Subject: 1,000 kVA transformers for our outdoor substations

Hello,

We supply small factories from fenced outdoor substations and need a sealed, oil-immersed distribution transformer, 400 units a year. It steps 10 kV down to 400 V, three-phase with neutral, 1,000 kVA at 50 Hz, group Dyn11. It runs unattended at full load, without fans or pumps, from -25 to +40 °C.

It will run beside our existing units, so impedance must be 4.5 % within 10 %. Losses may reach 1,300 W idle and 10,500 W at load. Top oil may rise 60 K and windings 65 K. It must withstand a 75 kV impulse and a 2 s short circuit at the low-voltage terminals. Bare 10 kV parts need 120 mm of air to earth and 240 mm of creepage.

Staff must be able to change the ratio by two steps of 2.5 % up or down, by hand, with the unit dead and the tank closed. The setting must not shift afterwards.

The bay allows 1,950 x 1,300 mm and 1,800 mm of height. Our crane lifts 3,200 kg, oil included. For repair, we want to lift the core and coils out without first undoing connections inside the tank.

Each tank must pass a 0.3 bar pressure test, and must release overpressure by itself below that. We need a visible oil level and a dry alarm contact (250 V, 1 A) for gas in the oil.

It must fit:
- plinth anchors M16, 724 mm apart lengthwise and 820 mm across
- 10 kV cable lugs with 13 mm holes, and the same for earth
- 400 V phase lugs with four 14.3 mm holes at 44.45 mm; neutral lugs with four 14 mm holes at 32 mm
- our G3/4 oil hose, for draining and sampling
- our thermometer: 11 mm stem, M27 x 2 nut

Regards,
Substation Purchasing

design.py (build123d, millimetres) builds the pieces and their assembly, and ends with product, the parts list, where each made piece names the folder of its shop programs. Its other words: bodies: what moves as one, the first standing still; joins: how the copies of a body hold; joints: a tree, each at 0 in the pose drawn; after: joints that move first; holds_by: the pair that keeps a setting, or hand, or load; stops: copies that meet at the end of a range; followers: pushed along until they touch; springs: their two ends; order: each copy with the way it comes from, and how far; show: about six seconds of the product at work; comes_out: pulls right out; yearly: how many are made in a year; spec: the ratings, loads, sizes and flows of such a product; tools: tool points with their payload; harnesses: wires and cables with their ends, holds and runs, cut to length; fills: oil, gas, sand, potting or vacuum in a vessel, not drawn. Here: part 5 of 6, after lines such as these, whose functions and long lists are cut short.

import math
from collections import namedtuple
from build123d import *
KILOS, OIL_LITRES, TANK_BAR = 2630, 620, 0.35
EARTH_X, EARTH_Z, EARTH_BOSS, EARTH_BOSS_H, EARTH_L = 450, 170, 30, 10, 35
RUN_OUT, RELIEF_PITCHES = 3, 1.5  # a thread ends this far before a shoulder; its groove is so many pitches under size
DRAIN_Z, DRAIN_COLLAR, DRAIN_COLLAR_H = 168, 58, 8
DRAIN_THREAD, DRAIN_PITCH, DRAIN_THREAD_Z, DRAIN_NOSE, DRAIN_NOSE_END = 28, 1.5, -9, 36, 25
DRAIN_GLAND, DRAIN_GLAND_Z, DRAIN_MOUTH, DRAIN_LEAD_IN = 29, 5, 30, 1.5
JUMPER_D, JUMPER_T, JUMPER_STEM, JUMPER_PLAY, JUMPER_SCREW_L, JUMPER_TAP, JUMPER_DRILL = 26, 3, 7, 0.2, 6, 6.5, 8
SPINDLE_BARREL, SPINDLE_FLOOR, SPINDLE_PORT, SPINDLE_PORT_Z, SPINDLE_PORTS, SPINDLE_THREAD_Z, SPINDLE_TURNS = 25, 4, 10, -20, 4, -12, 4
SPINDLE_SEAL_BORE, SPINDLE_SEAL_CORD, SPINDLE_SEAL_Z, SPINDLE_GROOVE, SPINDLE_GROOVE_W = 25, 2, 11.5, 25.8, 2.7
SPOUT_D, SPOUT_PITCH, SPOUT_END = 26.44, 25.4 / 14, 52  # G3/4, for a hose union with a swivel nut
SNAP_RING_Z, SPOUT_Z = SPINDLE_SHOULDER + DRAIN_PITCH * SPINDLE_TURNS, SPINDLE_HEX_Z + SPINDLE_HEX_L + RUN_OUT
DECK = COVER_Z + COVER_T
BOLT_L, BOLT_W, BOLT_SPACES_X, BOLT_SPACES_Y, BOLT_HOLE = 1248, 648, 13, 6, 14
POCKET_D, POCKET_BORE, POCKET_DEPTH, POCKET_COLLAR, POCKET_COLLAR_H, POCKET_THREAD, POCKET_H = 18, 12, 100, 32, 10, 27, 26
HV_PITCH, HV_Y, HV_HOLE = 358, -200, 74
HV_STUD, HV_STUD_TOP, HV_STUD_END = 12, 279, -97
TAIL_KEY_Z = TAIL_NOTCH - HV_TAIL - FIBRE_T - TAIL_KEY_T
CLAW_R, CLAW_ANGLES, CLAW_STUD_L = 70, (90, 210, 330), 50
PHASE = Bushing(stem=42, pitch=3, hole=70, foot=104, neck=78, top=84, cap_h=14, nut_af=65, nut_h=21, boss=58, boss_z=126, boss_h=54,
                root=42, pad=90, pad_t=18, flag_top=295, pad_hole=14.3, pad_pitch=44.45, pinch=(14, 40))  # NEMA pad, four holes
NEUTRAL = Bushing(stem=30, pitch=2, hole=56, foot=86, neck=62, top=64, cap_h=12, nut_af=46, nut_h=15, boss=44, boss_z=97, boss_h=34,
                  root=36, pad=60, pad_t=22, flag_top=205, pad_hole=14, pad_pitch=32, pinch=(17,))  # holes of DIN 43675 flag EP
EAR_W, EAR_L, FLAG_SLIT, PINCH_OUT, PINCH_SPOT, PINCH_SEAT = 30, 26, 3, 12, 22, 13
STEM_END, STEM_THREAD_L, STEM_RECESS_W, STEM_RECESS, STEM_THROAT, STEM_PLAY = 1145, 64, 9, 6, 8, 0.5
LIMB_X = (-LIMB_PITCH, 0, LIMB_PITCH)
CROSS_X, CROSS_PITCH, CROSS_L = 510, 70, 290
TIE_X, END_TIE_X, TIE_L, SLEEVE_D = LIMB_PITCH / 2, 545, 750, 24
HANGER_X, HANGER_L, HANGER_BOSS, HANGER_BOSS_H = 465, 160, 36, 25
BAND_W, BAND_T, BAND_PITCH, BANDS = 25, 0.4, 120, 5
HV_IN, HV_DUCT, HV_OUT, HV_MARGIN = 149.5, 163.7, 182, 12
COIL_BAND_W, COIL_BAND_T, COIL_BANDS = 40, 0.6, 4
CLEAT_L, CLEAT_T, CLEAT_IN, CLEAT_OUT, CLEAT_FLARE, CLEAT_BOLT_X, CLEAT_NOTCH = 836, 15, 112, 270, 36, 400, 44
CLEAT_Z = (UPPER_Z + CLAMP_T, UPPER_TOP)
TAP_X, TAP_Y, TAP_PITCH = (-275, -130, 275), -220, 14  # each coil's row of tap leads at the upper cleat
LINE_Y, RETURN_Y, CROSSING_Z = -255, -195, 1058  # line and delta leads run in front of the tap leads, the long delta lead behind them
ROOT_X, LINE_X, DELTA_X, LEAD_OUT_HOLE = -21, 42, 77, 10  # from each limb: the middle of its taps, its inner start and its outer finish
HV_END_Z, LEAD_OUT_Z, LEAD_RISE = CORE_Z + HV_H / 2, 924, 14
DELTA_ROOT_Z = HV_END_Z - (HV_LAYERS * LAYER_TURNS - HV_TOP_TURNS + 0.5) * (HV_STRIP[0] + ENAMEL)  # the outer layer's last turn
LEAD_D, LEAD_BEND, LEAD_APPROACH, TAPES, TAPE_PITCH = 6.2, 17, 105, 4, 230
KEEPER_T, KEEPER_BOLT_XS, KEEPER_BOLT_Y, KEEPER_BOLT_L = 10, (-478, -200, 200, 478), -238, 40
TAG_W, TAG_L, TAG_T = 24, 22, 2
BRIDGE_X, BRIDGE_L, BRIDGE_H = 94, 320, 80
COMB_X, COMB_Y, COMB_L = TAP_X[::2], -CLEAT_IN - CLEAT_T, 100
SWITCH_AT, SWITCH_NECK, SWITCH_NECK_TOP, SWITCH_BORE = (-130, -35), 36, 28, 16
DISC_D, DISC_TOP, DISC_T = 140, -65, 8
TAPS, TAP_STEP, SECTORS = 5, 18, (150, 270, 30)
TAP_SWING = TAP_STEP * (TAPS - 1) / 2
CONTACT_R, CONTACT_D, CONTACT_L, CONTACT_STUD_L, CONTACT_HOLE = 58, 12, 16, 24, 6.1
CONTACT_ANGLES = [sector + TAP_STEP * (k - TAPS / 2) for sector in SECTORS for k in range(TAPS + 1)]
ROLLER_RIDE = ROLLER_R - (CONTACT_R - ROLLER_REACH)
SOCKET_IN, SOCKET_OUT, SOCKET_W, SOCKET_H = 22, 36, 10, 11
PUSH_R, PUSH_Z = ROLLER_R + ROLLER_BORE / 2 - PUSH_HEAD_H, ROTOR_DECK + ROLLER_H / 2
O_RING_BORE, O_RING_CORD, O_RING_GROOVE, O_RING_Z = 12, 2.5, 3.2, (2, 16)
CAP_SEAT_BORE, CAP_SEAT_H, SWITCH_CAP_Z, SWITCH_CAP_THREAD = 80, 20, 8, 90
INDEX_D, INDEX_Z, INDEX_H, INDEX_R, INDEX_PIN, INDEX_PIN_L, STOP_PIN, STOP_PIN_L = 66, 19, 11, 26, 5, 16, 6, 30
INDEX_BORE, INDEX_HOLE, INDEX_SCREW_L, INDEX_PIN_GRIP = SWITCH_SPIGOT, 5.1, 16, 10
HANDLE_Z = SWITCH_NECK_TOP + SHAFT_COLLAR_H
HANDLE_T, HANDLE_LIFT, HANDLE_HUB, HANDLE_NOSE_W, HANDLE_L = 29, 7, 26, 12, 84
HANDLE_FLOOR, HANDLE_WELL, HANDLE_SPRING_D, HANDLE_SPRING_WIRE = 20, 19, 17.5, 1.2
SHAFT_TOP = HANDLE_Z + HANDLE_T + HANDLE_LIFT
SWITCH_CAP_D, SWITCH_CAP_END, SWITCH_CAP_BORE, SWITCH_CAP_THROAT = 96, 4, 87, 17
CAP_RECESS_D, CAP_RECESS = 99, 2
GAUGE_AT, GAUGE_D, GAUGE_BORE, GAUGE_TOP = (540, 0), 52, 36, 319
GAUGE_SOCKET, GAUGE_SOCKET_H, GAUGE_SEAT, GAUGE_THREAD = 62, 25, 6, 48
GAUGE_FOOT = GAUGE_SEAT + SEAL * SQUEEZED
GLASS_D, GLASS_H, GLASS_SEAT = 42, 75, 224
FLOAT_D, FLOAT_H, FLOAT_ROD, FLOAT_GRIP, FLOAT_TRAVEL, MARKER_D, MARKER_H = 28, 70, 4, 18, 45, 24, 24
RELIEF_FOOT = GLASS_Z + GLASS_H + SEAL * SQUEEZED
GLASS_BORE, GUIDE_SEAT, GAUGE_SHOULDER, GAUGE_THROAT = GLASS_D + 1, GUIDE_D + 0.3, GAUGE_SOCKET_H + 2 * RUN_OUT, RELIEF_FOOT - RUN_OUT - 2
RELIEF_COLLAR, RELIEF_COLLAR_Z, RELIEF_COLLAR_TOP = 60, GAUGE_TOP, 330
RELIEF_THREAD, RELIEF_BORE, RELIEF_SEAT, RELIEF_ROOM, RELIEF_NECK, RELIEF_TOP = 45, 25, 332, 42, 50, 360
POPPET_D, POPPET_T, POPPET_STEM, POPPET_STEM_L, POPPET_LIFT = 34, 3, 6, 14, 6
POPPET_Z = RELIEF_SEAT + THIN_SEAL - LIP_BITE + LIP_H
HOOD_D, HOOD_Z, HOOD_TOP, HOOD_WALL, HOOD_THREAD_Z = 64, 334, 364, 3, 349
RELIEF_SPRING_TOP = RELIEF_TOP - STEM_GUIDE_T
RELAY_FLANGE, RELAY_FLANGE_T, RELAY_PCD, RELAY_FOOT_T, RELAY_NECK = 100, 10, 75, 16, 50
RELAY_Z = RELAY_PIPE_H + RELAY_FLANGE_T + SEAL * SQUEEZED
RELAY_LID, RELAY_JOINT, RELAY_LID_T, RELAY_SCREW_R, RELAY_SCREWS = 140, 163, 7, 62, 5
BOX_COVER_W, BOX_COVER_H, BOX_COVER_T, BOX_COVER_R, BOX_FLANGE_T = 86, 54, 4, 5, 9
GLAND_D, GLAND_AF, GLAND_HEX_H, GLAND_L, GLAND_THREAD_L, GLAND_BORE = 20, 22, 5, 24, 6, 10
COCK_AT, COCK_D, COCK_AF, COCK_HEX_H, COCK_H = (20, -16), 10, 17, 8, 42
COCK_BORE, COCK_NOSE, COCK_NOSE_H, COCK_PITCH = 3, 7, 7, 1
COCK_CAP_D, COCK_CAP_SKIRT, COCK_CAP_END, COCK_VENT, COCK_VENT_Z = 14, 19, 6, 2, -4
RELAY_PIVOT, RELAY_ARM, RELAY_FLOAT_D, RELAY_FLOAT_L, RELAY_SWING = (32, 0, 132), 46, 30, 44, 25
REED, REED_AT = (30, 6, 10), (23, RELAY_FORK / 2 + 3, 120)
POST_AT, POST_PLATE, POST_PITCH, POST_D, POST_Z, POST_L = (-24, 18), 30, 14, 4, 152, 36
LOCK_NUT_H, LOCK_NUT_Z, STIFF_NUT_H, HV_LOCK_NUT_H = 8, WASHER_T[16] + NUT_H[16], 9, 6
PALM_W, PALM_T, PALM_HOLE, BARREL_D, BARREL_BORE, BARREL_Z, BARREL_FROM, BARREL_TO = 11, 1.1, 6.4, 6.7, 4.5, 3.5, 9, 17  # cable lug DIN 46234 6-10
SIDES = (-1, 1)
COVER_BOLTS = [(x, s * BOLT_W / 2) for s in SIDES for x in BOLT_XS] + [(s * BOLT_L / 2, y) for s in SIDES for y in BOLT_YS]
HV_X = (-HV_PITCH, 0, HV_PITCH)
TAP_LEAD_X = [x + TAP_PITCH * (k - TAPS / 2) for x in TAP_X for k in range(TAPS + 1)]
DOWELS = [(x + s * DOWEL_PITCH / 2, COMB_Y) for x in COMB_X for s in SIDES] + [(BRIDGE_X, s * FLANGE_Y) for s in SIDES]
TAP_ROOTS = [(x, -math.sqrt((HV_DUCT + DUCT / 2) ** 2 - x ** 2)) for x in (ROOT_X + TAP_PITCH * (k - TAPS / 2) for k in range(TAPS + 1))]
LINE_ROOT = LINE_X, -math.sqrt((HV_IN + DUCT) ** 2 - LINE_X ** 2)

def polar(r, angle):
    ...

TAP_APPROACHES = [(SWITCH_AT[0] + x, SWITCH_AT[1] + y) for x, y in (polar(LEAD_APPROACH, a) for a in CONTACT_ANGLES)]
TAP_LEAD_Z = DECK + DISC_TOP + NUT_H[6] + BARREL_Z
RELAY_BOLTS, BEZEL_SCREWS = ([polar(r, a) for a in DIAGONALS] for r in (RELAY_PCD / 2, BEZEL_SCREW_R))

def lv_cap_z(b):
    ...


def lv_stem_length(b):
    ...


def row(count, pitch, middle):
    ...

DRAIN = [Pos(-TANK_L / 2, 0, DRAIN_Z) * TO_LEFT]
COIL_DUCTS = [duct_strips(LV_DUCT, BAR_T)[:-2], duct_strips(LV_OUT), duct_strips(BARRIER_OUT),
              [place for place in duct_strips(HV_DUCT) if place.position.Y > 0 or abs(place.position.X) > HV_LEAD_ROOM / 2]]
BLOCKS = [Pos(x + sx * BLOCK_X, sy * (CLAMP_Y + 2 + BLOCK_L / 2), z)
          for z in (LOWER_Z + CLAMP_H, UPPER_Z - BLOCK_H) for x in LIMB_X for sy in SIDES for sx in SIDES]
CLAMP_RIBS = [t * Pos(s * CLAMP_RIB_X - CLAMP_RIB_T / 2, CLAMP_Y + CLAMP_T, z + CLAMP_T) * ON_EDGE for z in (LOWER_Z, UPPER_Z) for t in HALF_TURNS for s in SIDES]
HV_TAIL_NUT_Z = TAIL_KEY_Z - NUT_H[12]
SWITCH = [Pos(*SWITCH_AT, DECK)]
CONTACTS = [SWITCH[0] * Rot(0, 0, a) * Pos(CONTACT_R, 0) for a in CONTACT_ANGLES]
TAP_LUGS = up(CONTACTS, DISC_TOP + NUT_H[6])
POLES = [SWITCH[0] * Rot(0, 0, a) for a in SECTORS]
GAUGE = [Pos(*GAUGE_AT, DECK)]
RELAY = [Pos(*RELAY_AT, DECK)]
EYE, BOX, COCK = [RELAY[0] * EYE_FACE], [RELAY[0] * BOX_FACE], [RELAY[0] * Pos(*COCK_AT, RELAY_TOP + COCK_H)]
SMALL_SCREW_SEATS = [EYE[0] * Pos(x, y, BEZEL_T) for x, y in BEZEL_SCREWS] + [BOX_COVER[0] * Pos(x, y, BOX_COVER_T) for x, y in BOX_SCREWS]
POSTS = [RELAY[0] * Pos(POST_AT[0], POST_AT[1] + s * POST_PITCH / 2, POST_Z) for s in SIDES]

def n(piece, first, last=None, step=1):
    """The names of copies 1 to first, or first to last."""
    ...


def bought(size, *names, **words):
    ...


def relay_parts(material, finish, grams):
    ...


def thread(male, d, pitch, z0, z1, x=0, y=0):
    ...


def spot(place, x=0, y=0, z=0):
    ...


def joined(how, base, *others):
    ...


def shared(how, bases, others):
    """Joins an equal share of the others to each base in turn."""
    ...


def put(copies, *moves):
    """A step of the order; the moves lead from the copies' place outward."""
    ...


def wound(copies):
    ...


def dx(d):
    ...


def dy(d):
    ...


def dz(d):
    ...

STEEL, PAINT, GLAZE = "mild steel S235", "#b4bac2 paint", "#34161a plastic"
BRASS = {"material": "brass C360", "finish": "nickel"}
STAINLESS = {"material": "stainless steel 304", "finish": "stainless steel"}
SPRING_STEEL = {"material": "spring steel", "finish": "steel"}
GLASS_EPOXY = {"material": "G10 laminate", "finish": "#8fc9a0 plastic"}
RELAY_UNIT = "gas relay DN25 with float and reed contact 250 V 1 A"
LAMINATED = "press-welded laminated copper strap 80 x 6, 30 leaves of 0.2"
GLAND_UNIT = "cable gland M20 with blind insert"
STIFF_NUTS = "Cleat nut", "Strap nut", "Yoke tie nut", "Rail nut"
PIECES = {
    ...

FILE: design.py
    **bought("ISO4032 M16", "Cross nut", "Tie nut", "Hanger nut"),
    **bought("ISO4035 M16", "Cross lock nut", "Tie lock nut", "Hanger lock nut"),
    **bought("ISO4032 M12", "Bar nut"),
    **bought("ISO4032 M12", "Cover nut", **STAINLESS),
    **bought("ISO4032 M12", "HV nut", "Earth nut", **BRASS),
    **bought("all-metal lock nut ISO 7719 M10", *STIFF_NUTS, material=STEEL, finish="steel", grams=11),
    **bought("ISO4032 M10", "Claw nut", **STAINLESS),
    **bought("ISO4032 M6", "Contact nut", **BRASS),
    **bought("ISO4035 M42x3", "LV nut", **BRASS),
    **bought("ISO4035 M36x2", "Switch nut", **BRASS),
    **bought("ISO4035 M30x2", "Neutral nut", **BRASS),
    **bought("ISO4035 M12", "HV lock nut", **BRASS),
    **bought("ISO7089 M16", "Cross washer", "Tie washer", "Hanger washer"),
    **bought("ISO7089 M12", "Foot washer"),
    **bought("ISO7089 M12", "Cover washer", **STAINLESS),
    **bought("ISO7089 M12", "HV washer", "Earth washer", **BRASS),
    **bought("conical spring washer DIN 6796 M12", "Bar washer", "Tag washer", grams=12, **SPRING_STEEL),
    **bought("conical spring washer 80 x 43 x 4", "LV stem washer", grams=112, **SPRING_STEEL),
    **bought("conical spring washer 60 x 31 x 3", "Neutral stem washer", grams=49, **SPRING_STEEL),
    **bought("spring lock washer DIN 127 M6", "Contact lock washer", grams=0.8, **SPRING_STEEL),
    **bought(f"{LAMINATED}, palm for M42", "Outer connector", "Middle connector", material="copper ETP", finish="tin", grams=940),
    **bought(f"{LAMINATED}, palm for M30", "Neutral connector", material="copper ETP", finish="tin", grams=1100),
    **bought("spring lock washer DIN 127 M12", "Foot lock washer", grams=4, **SPRING_STEEL),
    **bought("DIN137 M6", "Shaft lock washer"),
    **bought("ISO7089 M10", "Cleat washer", "Strap washer", "Yoke tie washer", "Rail washer"),
    **bought("ISO7089 M10", "Pinch washer", "Claw washer", "Relay washer", **STAINLESS),
    **bought("extra large washer ISO 7094 M6", "Handle washer", grams=5.4, **STAINLESS),
    **bought(f"ROD M16x{CROSS_L}", "Cross rod"),
    **bought(f"ROD M16x{TIE_L}", "Tie rod"),
    **bought(f"ROD M16x{HANGER_L}", "Hanger rod"),
    **bought(f"weld stud M10 x {CLAW_STUD_L}", "Claw stud", grams=38, **STAINLESS),
    **bought("ISO4762 M6x16", "Shaft screw"),
    **bought(f"ISO4026 M6x{INDEX_SCREW_L}", "Index screw"),
    **bought(f"grooved pin ISO 8741 {INDEX_PIN} x {INDEX_PIN_L}", "Index pin", finish="steel", grams=2.4),
    **bought(f"grooved pin ISO 8741 {STOP_PIN} x {STOP_PIN_L}", "Stop pin", finish="steel", grams=6.6),
    **bought(f"ISO4017 M10x{KEEPER_BOLT_L}", "Keeper bolt", **GLASS_EPOXY),
    **bought("ISO4032 M10", "Keeper nut", **GLASS_EPOXY),  # tightened after drying, and locked with varnish
    **bought("ISO7089 M10", "Keeper washer", **GLASS_EPOXY),
    **bought(f"ISO4762 M4x{JUMPER_SCREW_L}", "Disc screw", **STAINLESS),
    **bought("ISO7089 M4", "Disc washer", **STAINLESS),
    **bought(f"snap ring for bores SB {DRAIN_MOUTH}", "Spindle ring", grams=1.4, flexible=True, **SPRING_STEEL),
    **bought(f"ORING {SPINDLE_SEAL_BORE}x{SPINDLE_SEAL_CORD}", "Spindle seal", material="rubber NBR"),
    **bought(f"ORING {O_RING_BORE}x{O_RING_CORD}", "Shaft seal", material="rubber NBR"),
    **bought("crimp ring lug DIN 46234, M6, 10 mm2", "Tap lug", material="copper ETP", finish="tin", grams=2.3),
    **bought("RIVET 4x3", "Plate rivet"),
    **relay_parts("aluminium A356", "#d2d3d8 paint", {"Gas relay": 1010, "Relay lid": 550, "Relay box cover": 46, "Relay bezel": 22}),
    **relay_parts("rubber NBR", "black rubber", {"Relay lid seal": 17, "Relay box seal": 5, "Relay window seal": 1.3, "Relay cock seal": 0.2}),
    **relay_parts("stainless steel 304", "stainless steel", {"Relay lid screw": 6, "Relay cover screw": 2}),
    **relay_parts("brass C360", "nickel", {"Relay cock": 39, "Relay cock cap": 18}),
    **bought(RELAY_UNIT, "Relay window", material="glass", finish="#26242a plastic", grams=28),
    **bought(RELAY_UNIT, "Relay float", finish="black plastic", grams=15),
    **bought(RELAY_UNIT, "Relay reed", finish="black plastic", grams=3),
    **bought(RELAY_UNIT, "Relay feedthrough", material="cast epoxy", finish="#7a3b22 plastic", grams=11),
    **bought(RELAY_UNIT, "Relay terminal", grams=4.6, **BRASS),
    **bought(GLAND_UNIT, "Relay gland", grams=67, **BRASS),
    **bought(GLAND_UNIT, "Relay gland plug", material="rubber NBR", finish="black rubber", grams=2),
}

THREADS = {
    "Earth stud": [thread(True, 12, 1.75, EARTH_BOSS_H + RUN_OUT, EARTH_BOSS_H + EARTH_L)],
    "Drain socket": [thread(True, DRAIN_NOSE, DRAIN_PITCH, DRAIN_COLLAR_H + RUN_OUT, DRAIN_NOSE_END), thread(False, DRAIN_THREAD, DRAIN_PITCH, DRAIN_THREAD_Z, DRAIN_GLAND_Z)],
    "Drain spindle": [thread(True, DRAIN_THREAD, DRAIN_PITCH, SPINDLE_THREAD_Z, DRAIN_GLAND_Z), thread(True, SPOUT_D, SPOUT_PITCH, SPOUT_Z, SPOUT_END)],
    "Drain cap": [thread(False, DRAIN_NOSE, DRAIN_PITCH, RUN_OUT / 2, DRAIN_NOSE_END - DRAIN_COLLAR_H)],
    "Thermometer pocket": [thread(True, POCKET_THREAD, 2, POCKET_COLLAR_H + RUN_OUT, POCKET_H)],
    "Pocket cap": [thread(False, POCKET_THREAD, 2, RUN_OUT, POCKET_H - POCKET_COLLAR_H + 1)],
    **{name: [thread(False, 10, 1.5, 0, STIFF_NUT_H)] for name in STIFF_NUTS},
    "Claw stud": [thread(True, 10, 1.5, 8, CLAW_STUD_L)],
    "HV stud": [thread(True, HV_STUD, 1.75, 0, TAIL_KEY_Z + RUN_OUT - HV_STUD_END), thread(True, HV_STUD, 1.75, HV_STUD_TOP - HV_STUD_END - 55, HV_STUD_TOP - HV_STUD_END)],
    **{f"{name} stem": [thread(True, b.stem, b.pitch, 0, STEM_THREAD_L), thread(True, b.stem, b.pitch, DECK + lv_cap_z(b) + 6 - STEM_END, lv_stem_length(b))]
       for name, b in (("LV", PHASE), ("Neutral", NEUTRAL))},
    **{f"{name} flag": [thread(False, b.stem, b.pitch, 0, b.boss_h)]
       + [{"male": False, "d": 10, "pitch": 1.5, "from": [FLAG_SLIT / 2, b.boss / 2 + PINCH_OUT, z], "to": [EAR_W / 2, b.boss / 2 + PINCH_OUT, z]} for z in b.pinch]
       for name, b in (("LV", PHASE), ("Neutral", NEUTRAL))},
    "Switch base": [thread(True, SWITCH_NECK, 2, -4, INDEX_Z)],
    "Cap seat": [thread(True, SWITCH_CAP_THREAD, 2, SWITCH_CAP_Z + RUN_OUT, CAP_SEAT_H)],
    "Index ring": [{"male": False, "d": 6, "pitch": 1, "from": [0, INDEX_BORE / 2, INDEX_H / 2], "to": [0, INDEX_D / 2, INDEX_H / 2]}],
    "Fixed contact": [thread(True, 6, 1, DISC_T - 2, CONTACT_STUD_L)],
    "Switch cap": [thread(False, SWITCH_CAP_THREAD, 2, CAP_RECESS, SWITCH_CAP_THROAT - RUN_OUT - 1)],
    "Gauge socket": [thread(False, GAUGE_THREAD, 2, GAUGE_SEAT + RUN_OUT, GAUGE_SOCKET_H)],
    "Gauge tube": [thread(True, GAUGE_THREAD, 2, GAUGE_FOOT, GAUGE_SHOULDER - RUN_OUT), thread(False, RELIEF_THREAD, 1.5, GAUGE_THROAT + RUN_OUT, GAUGE_TOP)],
    "Relief body": [thread(True, RELIEF_THREAD, 1.5, RELIEF_FOOT, RELIEF_COLLAR_Z - RUN_OUT), thread(True, RELIEF_NECK, 1.5, HOOD_THREAD_Z - 2, RELIEF_TOP)],
    "Relief hood": [thread(False, RELIEF_NECK, 1.5, HOOD_THREAD_Z, RELIEF_TOP - RUN_OUT)],
    "Gas relay": [thread(False, 10, 1.5, RELAY_Z, RELAY_Z + RELAY_FOOT_T, x, y) for x, y in RELAY_BOLTS],
    "Relay box cover": [thread(False, GLAND_D, 1.5, 0, BOX_COVER_T)],
    "Relay gland": [thread(True, GLAND_D, 1.5, 0, -GLAND_THREAD_L)],
    "Relay cock": [thread(True, COCK_D, COCK_PITCH, -COCK_CAP_SKIRT - RUN_OUT, -COCK_NOSE_H)],
    "Relay cock cap": [thread(False, COCK_D, COCK_PITCH, -COCK_CAP_SKIRT, COCK_VENT_Z - COCK_VENT / 2)],
}


def strips(coil, duct):
    """The strips of one of a coil's four ducts, counted from the limb."""
    sizes = [len(places) for places in COIL_DUCTS]
    before = (coil - 1) * sum(sizes) + sum(sizes[:duct - 1])
    return n("Duct strip", before + 1, before + sizes[duct - 1])


CLAMPS, START_BARS = n("Lower clamp", 2) + n("Upper clamp", 2), ["Outer start bar-1", "Start bar-1", "Outer start bar-2"]
JOINS = [
    # Tank and cover: gas-shielded arc welds, oil-tight; stop bars, stiffeners, ribs and drip edges are stitched, and the rim is welded as a closed frame in a jig
    *joined("weld", "Pan-1", "Drain end-1", "Pan end-1", *n("Base channel", 2), *n("Base gusset", 4), *n("Long fin panel", 2), *n("Corner strip", 4),
            *n("Wall rib", 4), *n("Locator pin", 2), *n("Long stiffener", 2), *n("Floor frame", 2), "Earth stud-1"),
    *joined("weld", "Drain end-1", "End fin panel-1", "Drain socket-1", "Corner strip-1", "Corner strip-3", "End stiffener-1"),
    *joined("weld", "Pan end-1", "End fin panel-2", "Corner strip-2", "Corner strip-4", "End stiffener-2"),
    *[join for k in (1, 2) for join in (
        *joined("weld", f"Long stiffener-{k}", *n("End stiffener", 2), *n("Floor frame", 2)),
        *joined("weld", f"Base channel-{k}", *n("Base gusset", 2 * k - 1, 2 * k)),
        *joined("weld", f"Long fin panel-{k}", *n("Corner strip", 2 * k - 1, 2 * k), *n("Long fin rod", 2 * k - 1, 2 * k)),
        *joined("weld", f"End fin panel-{k}", *n("Corner strip", k, 4, 2), *n("End fin rod", 2 * k - 1, 2 * k)),
        *joined("weld", f"Collar half-{k}", f"Long fin panel-{k}", *n("End fin panel", 2), *n("Corner strip", 2 * k - 1, 2 * k), f"Long rim bar-{k}",
                *n("End rim bar", 2), *n("Wall rib", 2 * k - 1, 2 * k), *n("Tank hook", 2 * k - 1, 2 * k), *n("Corner gusset", 2 * k - 1, 2 * k),
                *n("Collar bar", 2 * k - 1, 2 * k)),
        *joined("weld", f"Long rim bar-{k}", *n("End rim bar", 2), f"Long stop bar-{k}", *n("Wall rib", 2 * k - 1, 2 * k), *n("Tank hook", 2 * k - 1, 2 * k)),
        *joined("weld", f"End rim bar-{k}", f"End stop bar-{k}"))],
    ["Collar half-1", "Collar half-2", "weld"],
    *shared("weld", n("End stiffener", 2), n("Guide ramp", 4)),
    ["Plate bracket-1", "Long fin panel-2", "weld"],
    *joined("weld", "Cover-1", *n("Phase inlay", 2), "Neutral inlay-1", *n("Drip edge", 2), *n("Lifting lug", 4), *n("Hanger boss", 4), *n("HV seat", 3),
            *n("Lug pad", 4), "Thermometer pocket-1", "Gauge socket-1", "Relay pipe-1", "Cap seat-1",
            *n("Cover beam", 2), *n("Beam end", 4), *n("Lug rib", 4)),
    *[join for k in (1, 2) for join in joined("weld", f"Cover beam-{k}", *n("Lifting lug", k, 4, 2))],
    *shared("weld", n("Lifting lug", 4), n("Beam end", 4)),
    *shared("weld", n("Lifting lug", 4), n("Lug rib", 4)),
    *shared("weld", n("HV seat", 3), n("Claw stud", 9)),
    ["Relay flange-1", "Relay pipe-1", "weld"],
    *shared("weld", CLAMPS, n("Clamp rib", len(CLAMP_RIBS))),
    *joined("weld", "Upper clamp-2", *n("Rail bracket", 2)),
    # Lead bars are TIG-welded to the foil
    *[join for k in (1, 2, 3) for join in joined("weld", f"LV winding-{k}", START_BARS[k - 1], f"Finish bar-{k}")],
    # The star point, the links and the HV studs' keys are silver-brazed with a torch, not soft-soldered
    *joined("solder", "Star bar-1", *n("Finish bar", 3)),
    ["Neutral link-1", "Finish bar-1", "solder"],
    *shared("solder", n("Outer start bar", 2), n("Cross link", 2)),
    *shared("solder", n("HV stud", 3), n("HV tail plate", 3)),
    # The layer paper's epoxy bonds each coil into one block
    *[join for k in (1, 2, 3) for join in (
        *joined("glue", f"LV winding-{k}", f"Limb tube-{k}", *strips(k, 1), *strips(k, 2)[:-2]),
        *joined("glue", f"Finish bar-{k}", *strips(k, 2)[-2:]),
        *joined("glue", f"Main barrier-{k}", *strips(k, 2), *strips(k, 3)),
        *joined("glue", f"HV winding-{k}", *strips(k, 3), *strips(k, 4)))],
    *[join for piece in ("LV winding", "Limb tube") for join in shared("glue", n(piece, 3), n("LV end ring", 6))],
    *shared("glue", n("HV winding", 3), n("HV end ring", 6)),
    *shared("glue", n("HV winding", 3), n("Coil band", 3 * COIL_BANDS)),
    *shared("glue", n("Pressing ring", 6), n("Pressing block", len(BLOCKS))),
    *[join for k, limb in enumerate(("Outer limb-1", "Middle limb-1", "Outer limb-2"), 1) for band in n("Limb band", (k - 1) * BANDS + 1, k * BANDS)
      for join in joined("glue", band, limb, *n("Limb wedge", 2 * k - 1, 2 * k), *n("Side wedge", 2 * k - 1, 2 * k))],
    *joined("glue", "HV cleat-1", *n("Cleat dowel", 5), *n("Lead comb", 2), "Lead bridge-1"),
    *joined("glue", "LV cleat-1", "Cleat dowel-6", "Lead bridge-1"),
    *shared("glue", [*n("Lead comb", 2), "Lead bridge-1"], n("Cleat dowel", len(DOWELS))),
    *joined("glue", "Pressing ring-2", *n("Phase barrier", 2)),
    *shared("glue", n("Core foot", 3), n("Foot pad", 3)),
    *shared("glue", n("Core foot", 1, 3, 2), n("Floor pad", 4)),
    *shared("glue", n("Foot pad", 3), n("Step block", 6)),
    *shared("glue", n("Yoke tie", 2), n("Yoke tie pad", 2)),
    *shared("clamp", n("LV stem", 3), n("LV flag", 3)),
    ["Neutral flag-1", "Neutral stem-1", "clamp"],
    *joined("press", "Index ring-1", *n("Stop pin", 2)),
    ["Index pin-1", "Tap handle-1", "press"],
    *joined("glue", "Float rod-1", "Gauge float-1", "Level marker-1"),
    ["Relief seal-1", "Relief body-1", "glue"],
    ["Switch cap seal-1", "Cap seat-1", "glue"],
]

TANK_STEPS = [
    put("Pan-1"),
    put(["Drain end-1", "Pan end-1", *n("Locator pin", 2), *n("Floor frame", 2)], dz(200)),
    put(n("Long stiffener", 2), dz(60)),
    put(n("End stiffener", 2), dz(60)),
    put(n("Guide ramp", 4), dz(60)),
    put(n("Base channel", 2), dz(-50)),
    put(n("Base gusset", 4), dz(-120)),
    put("Drain socket-1", dx(-80)),
    put("Earth stud-1", dy(250)),
    put(n("Corner strip", 4), dz(100)),
    *[put(f"{wall} fin panel-{k}", way(s * 50)) for wall, way in (("Long", dy), ("End", dx)) for k, s in enumerate(SIDES, 1)],
    {"group": "rim", "steps": [
        put("Collar half-1"), put("Collar half-2", dy(50)), put(n("Long rim bar", 2), dz(50)), put(n("End rim bar", 2), dz(50)),
        put(n("Long stop bar", 2), dz(50)), put(n("End stop bar", 2), dz(50)), put(n("Tank hook", 4) + n("Corner gusset", 4) + n("Collar bar", 4), dz(-80))]},
    put("@rim", dz(100)),
    put(n("Wall rib", 2), dy(-350)),
    put(n("Wall rib", 3, 4), dy(350)),
    put(n("Long fin rod", 2), dy(-50)),
    put([*n("Long fin rod", 3, 4), "Plate bracket-1"], dy(50)),
    put(n("End fin rod", 2), dx(-50)),
    put(n("End fin rod", 3, 4), dx(50)),
    put("Rating plate-1", dy(50)),
    put(n("Plate rivet", 4), dy(50)),
    *[put(copy, dy(320)) for copy in (*n("Earth washer", 2), "Earth nut-1")],
    {"group": "spindle", "steps": [put("Drain spindle-1"), put(["Drain disc-1", "Spindle seal-1"], dx(60)), put("Drain seat-1", dx(30)),
                                   put("Disc washer-1", dx(-100)), put("Disc screw-1", dx(-100))]},
    *[put(copy, dx(-320)) for copy in ("@spindle", "Spindle ring-1", "Drain cap seal-1", "Drain cap-1")],
]


def coil_steps(k):
    return {"group": f"coil {k}", "steps": [
        put(f"LV winding-{k}"),
        put(f"Finish bar-{k}", dz(600)),
        put(START_BARS[k - 1], dz(700)),
        put(f"Limb tube-{k}", dz(-600)),
        wound(n("LV end ring", 2 * k - 1, 2 * k)),
        put(strips(k, 1) + strips(k, 2), dz(-600)),
        wound(f"Main barrier-{k}"),
        put(strips(k, 3), dz(-600)),
        wound(f"HV winding-{k}"),
        wound(n("HV end ring", 2 * k - 1, 2 * k)),
        put(strips(k, 4), dz(-600)),
        wound(n("Coil band", (k - 1) * COIL_BANDS + 1, k * COIL_BANDS))]}


def clamp_steps(k, *fittings):
    """A yoke clamp is welded up and painted before it meets the core."""
    return {"group": f"clamp {k}", "steps": [put(CLAMPS[k - 1]), put([*n("Clamp rib", 2 * k - 1, 2 * k), *fittings], dy(100 * (-1) ** k))]}


def cross_rod_steps(first):
    return [put(n("Cross rod", first, first + 3), dy(-440)),
            *[put(n(part, first + shift, first + shift + 3), dy(way)) for shift, way in ((0, -200), (8, 200))
              for part in ("Cross washer", "Cross nut", "Cross lock nut")]]


def channel_steps(parts, first, count, lift):
    """So many washers, nuts or bolts inside the front and the rear clamp."""
    return [put(n(part, first + shift, first + shift + count - 1), dz(lift), dy(way)) for shift, way in ((0, -260), (count, 260)) for part in parts]


SWITCH_STEPS = [
    put("Switch base-1"),
    put(n("Fixed contact", 18), dz(-50)),
    # The lugs go on at the bench, with their leads crimped in
    *[put(copies, dz(120)) for copies in (n("Contact nut", 18), n("Tap lug", 18), n("Contact lock washer", 18), n("Contact nut", 19, 36))],
    {"group": "shaft", "steps": [put("Switch shaft-1"), put("Shaft seal-2", dz(-60)), put("Shaft seal-1", dz(-60))]},
    put("@shaft", dz(80)),
    {"group": "rotor", "steps": [
        put("Switch rotor-1"),
        put(n("Contact spring", 3), dz(90)),
        *[put(f"Contact pin-{k}", (*polar(50, a), 0)) for k, a in enumerate(SECTORS, 1)],
        put(n("Contact ring", 3), dz(90))]},
    put("@rotor", dz(-100)),
    put("Shaft lock washer-1", dz(-100)),
    put("Shaft screw-1", dz(-100)),
    put("Switch gasket-1", dz(80)),
]

COVER_STEPS = [
    put("Cover-1"),
    put([*n("Phase inlay", 2), "Neutral inlay-1", *n("Drip edge", 2), *n("Lifting lug", 4), *n("HV seat", 3), "Thermometer pocket-1", "Gauge socket-1",
         "Cap seat-1"], dz(150)),
    put([*n("Cover beam", 2), *n("Beam end", 4), *n("Lug rib", 4)], dz(150)),
    put(n("Claw stud", 9), dz(150)),
    {"group": "relay stub", "steps": [put("Relay flange-1"), put("Relay pipe-1", dz(-50))]},
    put("@relay stub", dz(150)),
    put(n("Hanger boss", 4) + n("Lug pad", 4), dz(-150)),
    put(n("Hanger rod", 4), dz(-150)),
    put(n("Hanger nut", 4), dz(-100)),
    put(n("Hanger washer", 4), dz(-100)),
    put([*n("HV gasket", 3), *n("LV gasket", 3), "Neutral gasket-1"], dz(150)),
    *[step for k in (1, 2, 3) for step in (
        {"group": f"HV bushing {k}", "steps": [
            put(f"HV stud-{k}"), put(f"HV tail plate-{k}", dz(-60)), put(f"HV nut-{4 * k - 2}", dz(-60)),
            *[put(copy, dz(400)) for copy in (f"HV tail cushion-{k}", f"HV porcelain-{k}", f"HV stud seal-{k}", f"HV cap-{k}", f"HV washer-{2 * k - 1}",
                                              f"HV nut-{4 * k - 1}", f"HV lock nut-{k}", f"HV washer-{2 * k}", f"HV nut-{4 * k}")]]},
        put(f"@HV bushing {k}", dz(400)))],
    *[put(n("Bushing claw", k, 9, 3), dz(35), (*polar(40, a), 0), dz(300)) for k, a in enumerate(CLAW_ANGLES, 1)],
    *[put(n(part, k, 9, 3), dz(20), (*polar(20, a), 0), dz(300)) for part in ("Claw washer", "Claw nut") for k, a in enumerate(CLAW_ANGLES, 1)],
    put([*n("LV porcelain", 3), "Neutral porcelain-1"], dz(320)),
    put([*n("LV cushion", 3), "Neutral cushion-1"], dz(-200)),
    put([*n("LV lower ring", 3), "Neutral lower ring-1"], dz(-200)),
    put([*n("LV stem seal", 3), "Neutral stem seal-1"], dz(320)),
    put([*n("LV stem", 3), "Neutral stem-1"], dz(400)),
    *[put(copies, dz(-200)) for copies in (
        [*n("LV nut cushion", 3), "Neutral nut cushion-1"], [*n("LV nut", 2, 9, 3), "Neutral nut-2"],
        [*n("Outer connector", 2), "Middle connector-1", "Neutral connector-1"],
        [*n("LV stem washer", 3), "Neutral stem washer-1"], [*n("LV nut", 1, 9, 3), "Neutral nut-1"])],
    put([*n("LV cap cushion", 3), "Neutral cap cushion-1"], dz(320)),
    put([*n("LV cap", 3), "Neutral cap-1"], dz(320)),
    put([*n("LV nut", 3, 9, 3), "Neutral nut-3"], dz(320)),
    put([*n("LV flag", 3), "Neutral flag-1"], dz(320)),
    put(n("Pinch washer", 7), dx(-10), dy(200)),
    put(n("Pinch bolt", 7), dx(-40), dy(200)),
]

ACTIVE_STEPS = [
    clamp_steps(2),
    put("@clamp 2"),
    put(n("Core foot", 3), dz(-50)),
    put(n("Floor pad", 4), dz(-50)),
    put(n("Foot pad", 3), dz(200)),
    put("Clamp liner-2", dz(200)),
    put(n("Step block", 6), dz(200)),
    put("Yoke-1", dz(250)),  # laid sheet by sheet with the limbs, flat on a table, and then stood up
    put([*n("Outer limb", 2), "Middle limb-1"], dz(300)),
    wound(n("Limb band", 3 * BANDS)),
    put("Clamp liner-1", dy(-200)),
    clamp_steps(1),
    put("@clamp 1", dy(-200)),
    *cross_rod_steps(1),
    *channel_steps(("Foot washer", "Foot lock washer", "Foot bolt"), 1, 3, 30),
    put(n("Tie rod", 8), dz(900)),
    *channel_steps(("Tie washer", "Tie nut", "Tie lock nut"), 1, 4, -40),
    put(n("Tie rod sleeve", 8), dz(900)),
    put(n("Pressing block", 12), dz(900)),
    put(n("Pressing ring", 3), dz(900)),
    *[step for k in (1, 2, 3) for step in (coil_steps(k), put(f"@coil {k}", dz(900)))],
    put(n("Limb wedge", 6) + n("Side wedge", 6) + n("Phase barrier", 2), dz(900)),
    put(n("Pressing ring", 4, 6), dz(300)),
    put(n("Pressing block", 13, 24), dz(300)),
    put("Yoke-2", dz(300)),  # laced in sheet by sheet
    put(n("Clamp liner", 3, 4), dz(300)),
    clamp_steps(3),
    put("@clamp 3", dz(300)),
    clamp_steps(4, *n("Rail bracket", 2)),
    put("@clamp 4", dz(300)),
    put("Core earth strap-1", dz(100)),
    *cross_rod_steps(5),
    *channel_steps(("Tie washer", "Tie nut", "Tie lock nut"), 9, 4, 40),
    *[put(copies, dz(100)) for copies in (n("Yoke tie pad", 2), n("Yoke tie", 2), n("Yoke tie washer", 4), n("Yoke tie bolt", 4))],
    *channel_steps(("Yoke tie nut",), 1, 2, -25),
    put(n("Cross link", 2), dz(150)),
    put("Star bar-1", dx(1000)),
    put("Neutral link-1", dy(200)),
    put("Lower HV cleat-1", dy(-200)),
    put(["HV cleat-1", "LV cleat-1"], dz(100)),
    *[put(n(part, 2), dz(45), dy(-200)) for part in ("Cleat washer", "Cleat bolt")],
    put([*n("Cleat washer", 3, 6), "Strap washer-1"], dz(100)),
    put([*n("Cleat bolt", 3, 6), "Strap bolt-1"], dz(100)),
    put([*n("Cleat nut", 4), "Strap nut-1"], dz(-25), dy(-200)),
    *[put(f"Cleat nut-{k}", dz(-25), dy(45), dx(s * 300)) for k, s in enumerate(SIDES, 5)],
    put(["Bar rail-1", *n("Bar spacer", 3)], dx(1100)),
    *[put(n(part, 6), dy(100)) for part in ("Rail washer", "Rail bolt")],
    *[put(n(part, 7, 8), dz(-110), dy(200)) for part in ("Rail washer", "Rail bolt")],
    *[put(copies, dy(-14), dz(40), dx(1100)) for copies in (n("Rail washer", 9, 14), n("Rail nut", 6))],
    *[put(copies, dz(20), dy(200)) for copies in (n("Rail washer", 15, 16), n("Rail nut", 7, 8))],
    put(n("Cleat dowel", len(DOWELS)), dz(100)),
    put(["Lead bridge-1", *n("Lead comb", 2)], dz(100)),
    # The switch stands in a fitter's jig while the leads are laid in their slots, brazed to the coils' tails and taped, all in the open; the cover then comes down over its neck
    {"group": "tap switch", "steps": SWITCH_STEPS},
    put("@tap switch", dz(200)),
    put(["Lower lead keeper-1", "Lead keeper-1"], dy(-100)),
    *[put(n(part, k, k + 3), dz(s * 100)) for k, s in zip((1, 5), SIDES) for part in ("Keeper washer", "Keeper bolt")],
    *[put(copies, dz(-s * 20), dy(-100)) for k, s in zip((1, 5), SIDES) for copies in (n("Keeper washer", k + 8, k + 11), n("Keeper nut", k, k + 3))],
    {"group": "cover", "steps": COVER_STEPS},
    put("@cover", dz(200)),
    *[put(copies, dz(320)) for copies in ("Switch nut-1", "Index ring-1", n("Stop pin", 2))],
    put("Index screw-1", dy(40), dz(320)),
    {"group": "handle", "steps": [put("Tap handle-1"), put("Index pin-1", dz(-30))]},
    *[put(copy, dz(320)) for copy in ("@handle", "Handle spring-1", "Handle washer-1", "Shaft lock washer-2", "Shaft screw-2", "Switch cap seal-1", "Switch cap-1")],
    *[put(f"{part}-{shift + k}", dz(-40), dy(sy * 32), dx(sx * 300)) for part, shift in (("Hanger washer", 4), ("Hanger nut", 4), ("Hanger lock nut", 0))
      for k, (sy, sx) in enumerate(((sy, sx) for sy in SIDES for sx in SIDES), 1)],
    *[put(copies, dx(-300)) for copies in (n("Bar washer", 29, 32), n("Bar nut", 13, 16))],
    put(n("Bar washer", 16), dy(200)),
    put(n("Bar bolt", 16), dy(200)),
    *[put(copies, dy(-28), dx(1000)) for copies in (n("Bar washer", 17, 28), n("Bar nut", 12))],
    *[put(copy, dz(-drop), dx(aside), dz(drop), dy(-200)) for copies, drop in ((n("Lead tag", 3), 24), (n("Tag washer", 3), 22), (n("HV nut", 1, 12, 4), 17))
      for copy, aside in zip(copies, (-50, 50, 50))],
]

GAUGE_STEPS = [
    put("Gauge tube-1"),
    {"group": "float", "steps": [put("Gauge float-1"), put("Float rod-1", dz(50)), put("Float guide-1", dz(100)), put("Level marker-1", dz(50))]},
    *[put(copy, dz(200)) for copy in ("@float", "Glass seal-1", "Gauge glass-1", "Glass seal-2", "Relief body-1")],
    *[put(copy, dz(60)) for copy in ("Relief seal-1", "Relief disc-1", "Relief spring-1", "Relief guide-1", "Relief hood-1")],
]

BOLTS = len(COVER_BOLTS)
RELAY_COPIES = {"Relay lid screw": RELAY_SCREWS, "Relay cover screw": len(SMALL_SCREW_SEATS), "Relay terminal": len(POSTS)}
RIM_WAYS = [dy(math.copysign(320, y)) if abs(y) == BOLT_W / 2 else dx(math.copysign(320, x)) for x, y in COVER_BOLTS]
ORDER = [
    *TANK_STEPS,
    put("Cover gasket-1", dz(50)),
    {"group": "active part", "steps": ACTIVE_STEPS},
    put("@active part", dz(1200)),
    put("Cover bond-1", dx(320)),
    put(n("Cover washer", BOLTS), dz(350)),
    put(n("Cover bolt", BOLTS), dz(380)),
    *[put([f"{part}-{shift + k}" for k, own in enumerate(RIM_WAYS, 1) if own == way], dz(-34), way)
      for part, shift in (("Cover washer", BOLTS), ("Cover nut", 0)) for way in dict.fromkeys(RIM_WAYS)],
    put(["Relay gasket-1", "Gauge foot seal-1", "Pocket cap seal-1"], dz(350)),
    put("Pocket cap-1", dz(350)),
    put([copy for name, words in PIECES.items() if words.get("bought") == RELAY_UNIT for copy in n(name, RELAY_COPIES.get(name, 1))], dz(350)),
    *[put(n(part, first, first + 1), dz(-31), dy(way), dx(-450)) for part in ("Relay washer", "Relay bolt") for first, way in ((1, 40), (3, -40))],
    put(["Relay gland-1", "Relay gland plug-1"], dy(20), dz(350)),
    {"group": "gauge", "steps": GAUGE_STEPS},
    put("@gauge", dz(350)),
]

Z_AXIS, OUTWARD = [0, 0, 1], [-1, 0, 0]
CAP_OFF, DRAIN_CAP_OFF, DRAIN_OPEN, COCK_OPEN = 40 * 360, 40 * 360, SPINDLE_TURNS * 360, 3 * 360
PHASES, TAP_NUMBERS = "ABC", (2, 3, 4, 5, 6, 7)
LEAD, LEAD_AMPS = "10 mm2 brown", 35


def dressed_length(points, radius=LEAD_BEND):
    """Along straights through the points, less what each bend cuts off its corner."""
    legs = [Vector(b) - Vector(a) for a, b in zip(points, points[1:])]
    turns = [math.radians(a.get_angle(b)) for a, b in zip(legs, legs[1:])]
    return round(sum(leg.length for leg in legs) - sum(radius * (2 * math.tan(t / 2) - t) for t in turns))


def through_cleats(x0, x1, y, *between):
    """Up a slot of the lower cleat at x0, over to x1, and up a slot of the upper cleat; tape holds the lead in each until the keeper shuts it."""
    lower, upper = ({"by": "tape", "on": cleat, "at": [x, y, z + CLEAT_T / 2], "along": Z_AXIS} for cleat, x, z in zip(("Lower HV cleat-1", "HV cleat-1"), (x0, x1), CLEAT_Z))
    return [lower, *(between or [[x0, y, CLEAT_Z[0] + CLEAT_T + LEAD_RISE]]), [x1, y, CLEAT_Z[1] - LEAD_RISE], upper]


def lead_out(coil, x, y, front):
    """From a layer's end at the top of a coil, through the pressing ring, and forward under the clamp."""
    return [[LIMB_X[coil] + x, *yz] for yz in ((y, HV_END_Z), (y, LEAD_OUT_Z), (front, LEAD_OUT_Z))]


def lead(name, coil, root, way, terminal):
    """One HV lead, dressed along a way of points and holds to its terminal."""
    out = list((Vector(way[0]) - Vector(root)).normalized())
    via, holds, points = ["coil"], {}, [root]
    for station in (*way, terminal):
        if isinstance(station, list):
            points.append(station)
            continue
        label = "terminal" if station is terminal else f"hold {len(holds) + 1}"
        if station is not terminal:
            holds[label] = station
        via += [dressed_length([*points, station["at"]]), *points[1:], label]
        points = [station["at"]]
    return {"name": name, "after": "@tap switch", "holds": holds, "runs": [{"via": via, "dressed": True}],
            "ends": {"coil": {"on": f"HV winding-{coil + 1}", "by": "weld", "at": root, "out": out, "after": f"HV winding-{coil + 1}"}, "terminal": terminal},
            "wires": [[name, "coil.1", "terminal.1", LEAD, LEAD_AMPS]]}


def tap_lead(k):
    coil, number = divmod(k, TAPS + 1)
    x, (near_x, near_y) = TAP_LEAD_X[k], TAP_APPROACHES[k]
    root, *way = lead_out(coil, *TAP_ROOTS[number], TAP_Y)
    way += [*through_cleats(root[0], x, TAP_Y), [x, TAP_Y, TAP_LEAD_Z]]
    if TAP_X[coil] in COMB_X:
        way.append({"by": "tape", "on": f"Lead comb-{COMB_X.index(TAP_X[coil]) + 1}", "at": [x, COMB_Y, TAP_LEAD_Z], "along": [0, 1, 0]})
        way.append([x, near_y if abs(x - near_x) > 3 * LEAD_BEND else COMB_Y + 2 * CLEAT_T, TAP_LEAD_Z])
    if x > BRIDGE_X:
        way.append({"by": "tape", "on": "Lead bridge-1", "at": [BRIDGE_X, near_y, TAP_LEAD_Z], "along": OUTWARD})
    lug = {"on": f"Fixed contact-{k + 1}", "drawn": f"Tap lug-{k + 1}", "by": "ring M6", "at": spot(TAP_LUGS[k], BARREL_TO, 0, BARREL_Z),
           "out": [*polar(1, CONTACT_ANGLES[k]), 0], "row": Z_AXIS}
    return lead(f"Tap {PHASES[coil]}{TAP_NUMBERS[number]}", coil, root, [*way, [near_x, near_y, TAP_LEAD_Z]], lug)


def bushing_lead(name, coil, root, way, phase, side, *between):
    """Rises in front of the tap leads to one side of a phase's tag."""
    x, z = HV_X[phase] + side * TAP_PITCH / 2, DECK + HV_TAIL_NUT_Z - TAG_T / 2
    tag = {"on": f"Lead tag-{phase + 1}", "by": "weld", "at": [x, HV_Y - TAG_L, z], "out": [0, -1, 0]}
    return lead(name, coil, root, [*way, *through_cleats(root[0], x, LINE_Y, *between), [x, LINE_Y, z]], tag)


def line_lead(coil):
    """From the inner layer's first turn to the coil's own bushing."""
    root, *way = lead_out(coil, *LINE_ROOT, LINE_Y)
    return bushing_lead(f"Line {PHASES[coil]}", coil, root, way, coil, 1)


def delta_lead(coil):
    """From the outer layer's last turn to the next phase's bushing; the last one goes round the ends of the tap rows, and back behind them."""
    to, x, far = (coil + 1) % 3, LIMB_X[coil] + DELTA_X, LIMB_X[0] - LINE_X
    root, front = ([x, y, DELTA_ROOT_Z] for y in (-math.sqrt(HV_OUT ** 2 - DELTA_X ** 2), LINE_Y))
    lying = CLEAT_Z[0] + CLEAT_T + LEAD_D / 2
    tapes = [{"by": "tape", "on": "Lower HV cleat-1", "at": [tape_x, RETURN_Y, lying], "along": OUTWARD} for tape_x in row(TAPES, -TAPE_PITCH, 0)]
    over = [(LINE_Y, CROSSING_Z), (RETURN_Y, CROSSING_Z), (RETURN_Y, lying)]
    back = [*([x, *yz] for yz in over), *tapes, *([far, *yz] for yz in over[::-1])] if to == 0 else []
    return bushing_lead(f"Delta {PHASES[coil]}{PHASES[to]}", coil, root, [front], to, -1, *back)

def reed_lead(k):
    """One of the relay's own two wires, from its reed over the float to a terminal."""
    root = spot(RELAY[0] * Pos(*REED_AT), SIDES[k] * REED[0] / 3, 0, REED[2])
    tip = spot(POSTS[k], POST_D / 2, 0, POST_D)
    way = [[*root[:2], tip[2]], [tip[0] + 12, *tip[1:]]]
    return {"name": f"Gas alarm {k + 1}", "runs": [{"via": ["reed", dressed_length([root, *way, tip], 6), *way, "terminal"], "dressed": True}],
            "ends": {"reed": {"on": "Relay reed-1", "by": "lead", "at": root, "out": Z_AXIS},
                     "terminal": {"on": f"Relay terminal-{k + 1}", "by": "lead", "at": tip, "out": [1, 0, 0]}},
            "wires": [[f"Gas alarm {k + 1}", "reed.1", "terminal.1", "AWG22 PTFE white", 1]]}


product = {
    "name": "Oil-immersed distribution transformer 1000 kVA",
    "yearly": 400,
    "pieces": {name: {**words, "threads": THREADS[name]} if name in THREADS else words for name, words in PIECES.items()},
    "bodies": {
        "tank": ["Pan-1"],
        "rotor": ["Switch shaft-1", "Switch rotor-1", *n("Shaft seal", 2), *n("Shaft screw", 2), *n("Shaft lock washer", 2), "Handle washer-1", "Handle spring-1",
                  *n("Contact spring", 3)],
        "handle": ["Tap handle-1", "Index pin-1"],
        **{f"contact {k}": [f"Contact ring-{k}", f"Contact pin-{k}"] for k in (1, 2, 3)},  # each ring also floats between its cheeks
        "switch cap": ["Switch cap-1"],
        "drain cap": ["Drain cap-1"],
        "drain spindle": ["Drain spindle-1", "Spindle seal-1", "Drain disc-1", "Drain seat-1", "Disc washer-1", "Disc screw-1"],  # the disc also swivels
        "gauge float": ["Float rod-1", "Gauge float-1", "Level marker-1"],
        "relief disc": ["Relief disc-1"],
        "relay float": ["Relay float-1"],
        "bleed cap": ["Relay cock cap-1", "Relay cock seal-1"],
    },
    "joins": JOINS,
    "joints": [
        # Once off their threads the two caps are lifted away, not turned on
        {"name": "switch cap", "type": "screw", "on": "tank", "moves": "switch cap", "at": spot(SWITCH[0], z=CAP_SEAT_H), "axis": Z_AXIS, "pitch": 2,
         "range": [0, CAP_OFF], "comes_out": True},
        {"name": "tap", "type": "hinge", "on": "tank", "moves": "rotor", "at": spot(SWITCH[0]), "axis": Z_AXIS, "range": [-TAP_SWING, TAP_SWING],
         "after": {"switch cap": CAP_OFF, "handle lift": HANDLE_LIFT}, "holds_by": ["Index pin-1", "Index ring-1"]},
        {"name": "handle lift", "type": "slide", "on": "rotor", "moves": "handle", "at": spot(SWITCH[0], z=HANDLE_Z), "axis": Z_AXIS, "range": [0, HANDLE_LIFT],
         "after": {"switch cap": CAP_OFF}},
        *[{"name": f"contact {k}", "type": "slide", "on": "rotor", "moves": f"contact {k}", "at": spot(pole, SOCKET_OUT, 0, PUSH_Z), "axis": [*polar(1, a), 0],
           "range": [-ROLLER_RIDE - 0.2, 0]} for k, (pole, a) in enumerate(zip(POLES, SECTORS), 1)],
        {"name": "drain cap", "type": "screw", "on": "tank", "moves": "drain cap", "at": spot(DRAIN[0], z=DRAIN_NOSE_END), "axis": OUTWARD, "pitch": DRAIN_PITCH,
         "range": [0, DRAIN_CAP_OFF], "comes_out": True},
        {"name": "drain valve", "type": "screw", "on": "tank", "moves": "drain spindle", "at": spot(DRAIN[0]), "axis": OUTWARD, "pitch": DRAIN_PITCH,
         "range": [0, DRAIN_OPEN], "after": {"drain cap": DRAIN_CAP_OFF}},
        {"name": "oil level", "type": "slide", "on": "tank", "moves": "gauge float", "at": spot(GAUGE[0], z=GLASS_SEAT), "axis": Z_AXIS,
         "range": [-FLOAT_TRAVEL, 0], "holds_by": "load"},
        {"name": "relief valve", "type": "slide", "on": "tank", "moves": "relief disc", "at": spot(GAUGE[0], z=HOOD_THREAD_Z), "axis": Z_AXIS,
         "range": [0, POPPET_LIFT], "holds_by": "load"},
        {"name": "relay float", "type": "hinge", "on": "tank", "moves": "relay float", "at": spot(RELAY[0], *RELAY_PIVOT), "axis": [0, -1, 0],
         "range": [0, RELAY_SWING], "holds_by": "load"},
        {"name": "bleed cock", "type": "screw", "on": "tank", "moves": "bleed cap", "at": spot(COCK[0], z=-COCK_NOSE_H), "axis": Z_AXIS, "pitch": COCK_PITCH,
         "range": [0, COCK_OPEN]},
    ],
    "stops": [
        {"joint": "switch cap", "at": 0, "between": ["Switch cap-1", "Cap seat-1"]},
        {"joint": "tap", "at": -TAP_SWING, "between": ["Tap handle-1", "Stop pin-1"]},
        {"joint": "tap", "at": TAP_SWING, "between": ["Tap handle-1", "Stop pin-2"]},
        {"joint": "handle lift", "at": 0, "between": ["Tap handle-1", "Switch shaft-1"]},
        {"joint": "handle lift", "at": HANDLE_LIFT, "between": ["Tap handle-1", "Handle washer-1"]},
        {"joint": "drain valve", "at": 0, "between": ["Drain seat-1", "Drain socket-1"]},
        {"joint": "drain valve", "at": DRAIN_OPEN, "between": ["Drain spindle-1", "Spindle ring-1"]},
        {"joint": "oil level", "at": 0, "between": ["Gauge float-1", "Float guide-1"]},
        {"joint": "oil level", "at": -FLOAT_TRAVEL, "between": ["Level marker-1", "Float guide-1"]},
        {"joint": "relief valve", "at": 0, "between": ["Relief disc-1", "Relief seal-1"]},
        {"joint": "relief valve", "at": POPPET_LIFT, "between": ["Relief disc-1", "Relief guide-1"]},
    ],
    "followers": [{"joint": f"contact {k}", "between": [f"Contact ring-{k}", *n("Fixed contact", 6 * k - 5, 6 * k)], "toward": 1} for k in (1, 2, 3)],
    "springs": [
        *[{"copy": f"Contact spring-{k}", "from": ["rotor", spot(pole, SOCKET_OUT, 0, PUSH_Z)], "to": [f"contact {k}", spot(pole, PUSH_R, 0, PUSH_Z)]}
          for k, pole in enumerate(POLES, 1)],
        {"copy": "Handle spring-1", "from": ["handle", spot(SWITCH[0], z=HANDLE_Z + HANDLE_FLOOR)], "to": ["rotor", spot(SWITCH[0], z=SHAFT_TOP)]},
        {"copy": "Relief spring-1", "from": ["relief disc", spot(GAUGE[0], z=POPPET_Z + POPPET_T)], "to": ["tank", spot(GAUGE[0], z=RELIEF_SPRING_TOP)]},
    ],
    # Supply: 10 kV, 57.7 A on the three HV studs. Each feeds the inner start of its own coil and the outer finish of the one before (delta, 35 A on the lowest tap).
    # All coils have one hand, and each LV bushing takes its foil's inner start: so a-n is in phase with A-B, 30 degrees ahead of A, which is Dyn11.
    # Six tap leads a coil run to the switch, whose ring joins the coil's two halves. Output: 400 V, 1443 A through bars, links and stems.
    # The HV fuses, the LV breaker and the fence are the site's. Taps are changed by hand with the unit dead, until the index pin drops in.
    # Earth: the strap joins the core to a clamp; hangers, cover and bond lead on to the tank and its stud.
    # Gas alarm: the relay's reed, a dry contact of 250 V and 1 A, is wired to the two terminals in its box, where the site's cable comes in by the gland.
    "harnesses": [*map(tap_lead, range(len(CONTACTS))), *map(line_lead, range(3)), *map(delta_lead, range(3)), *map(reed_lead, range(2))],
    "order": ORDER,
    "show": [
        {"move": {"switch cap": CAP_OFF, "drain cap": DRAIN_CAP_OFF}, "seconds": 1.2},
        {"move": {"handle lift": HANDLE_LIFT, "drain valve": DRAIN_OPEN}, "seconds": 0.5},
        {"move": {"tap": TAP_SWING, "oil level": -FLOAT_TRAVEL, "relay float": RELAY_SWING}, "seconds": 1},
        {"move": {"tap": -TAP_SWING, "drain valve": 0, "bleed cock": COCK_OPEN}, "seconds": 1.4},
        {"move": {"tap": 0, "oil level": 0, "relay float": 0, "relief valve": POPPET_LIFT}, "seconds": 0.8},
        {"move": {"handle lift": 0, "relief valve": 0, "bleed cock": 0}, "seconds": 0.4},
        {"move": {"switch cap": 0, "drain cap": 0}, "seconds": 1},
    ],
    # Filled in a vacuum chamber, then topped up through the open gauge and shut at 20 C, so the oil presses on the cover's seals and on the relay's cock;
    # with colder oil the gauge is opened and topped up to bleed the relay. The fins' sides would fold at 44 kPa: more than the 32 that they bear at mid height
    # as the relief valve lifts, and the 42 of 0.35 bar with the oil's head. Each empty tank is proved and leak-tested at 0.35 bar, which beds in the folds;
    # after that the oil's 35 l of swell up to 105 C (14 kPa under the cover) bulges each side 5 mm, and the valve's lift 8 mm, both elastically.
    "fills": [{"in": "Pan-1", "of": "mineral oil", "litres": OIL_LITRES}],
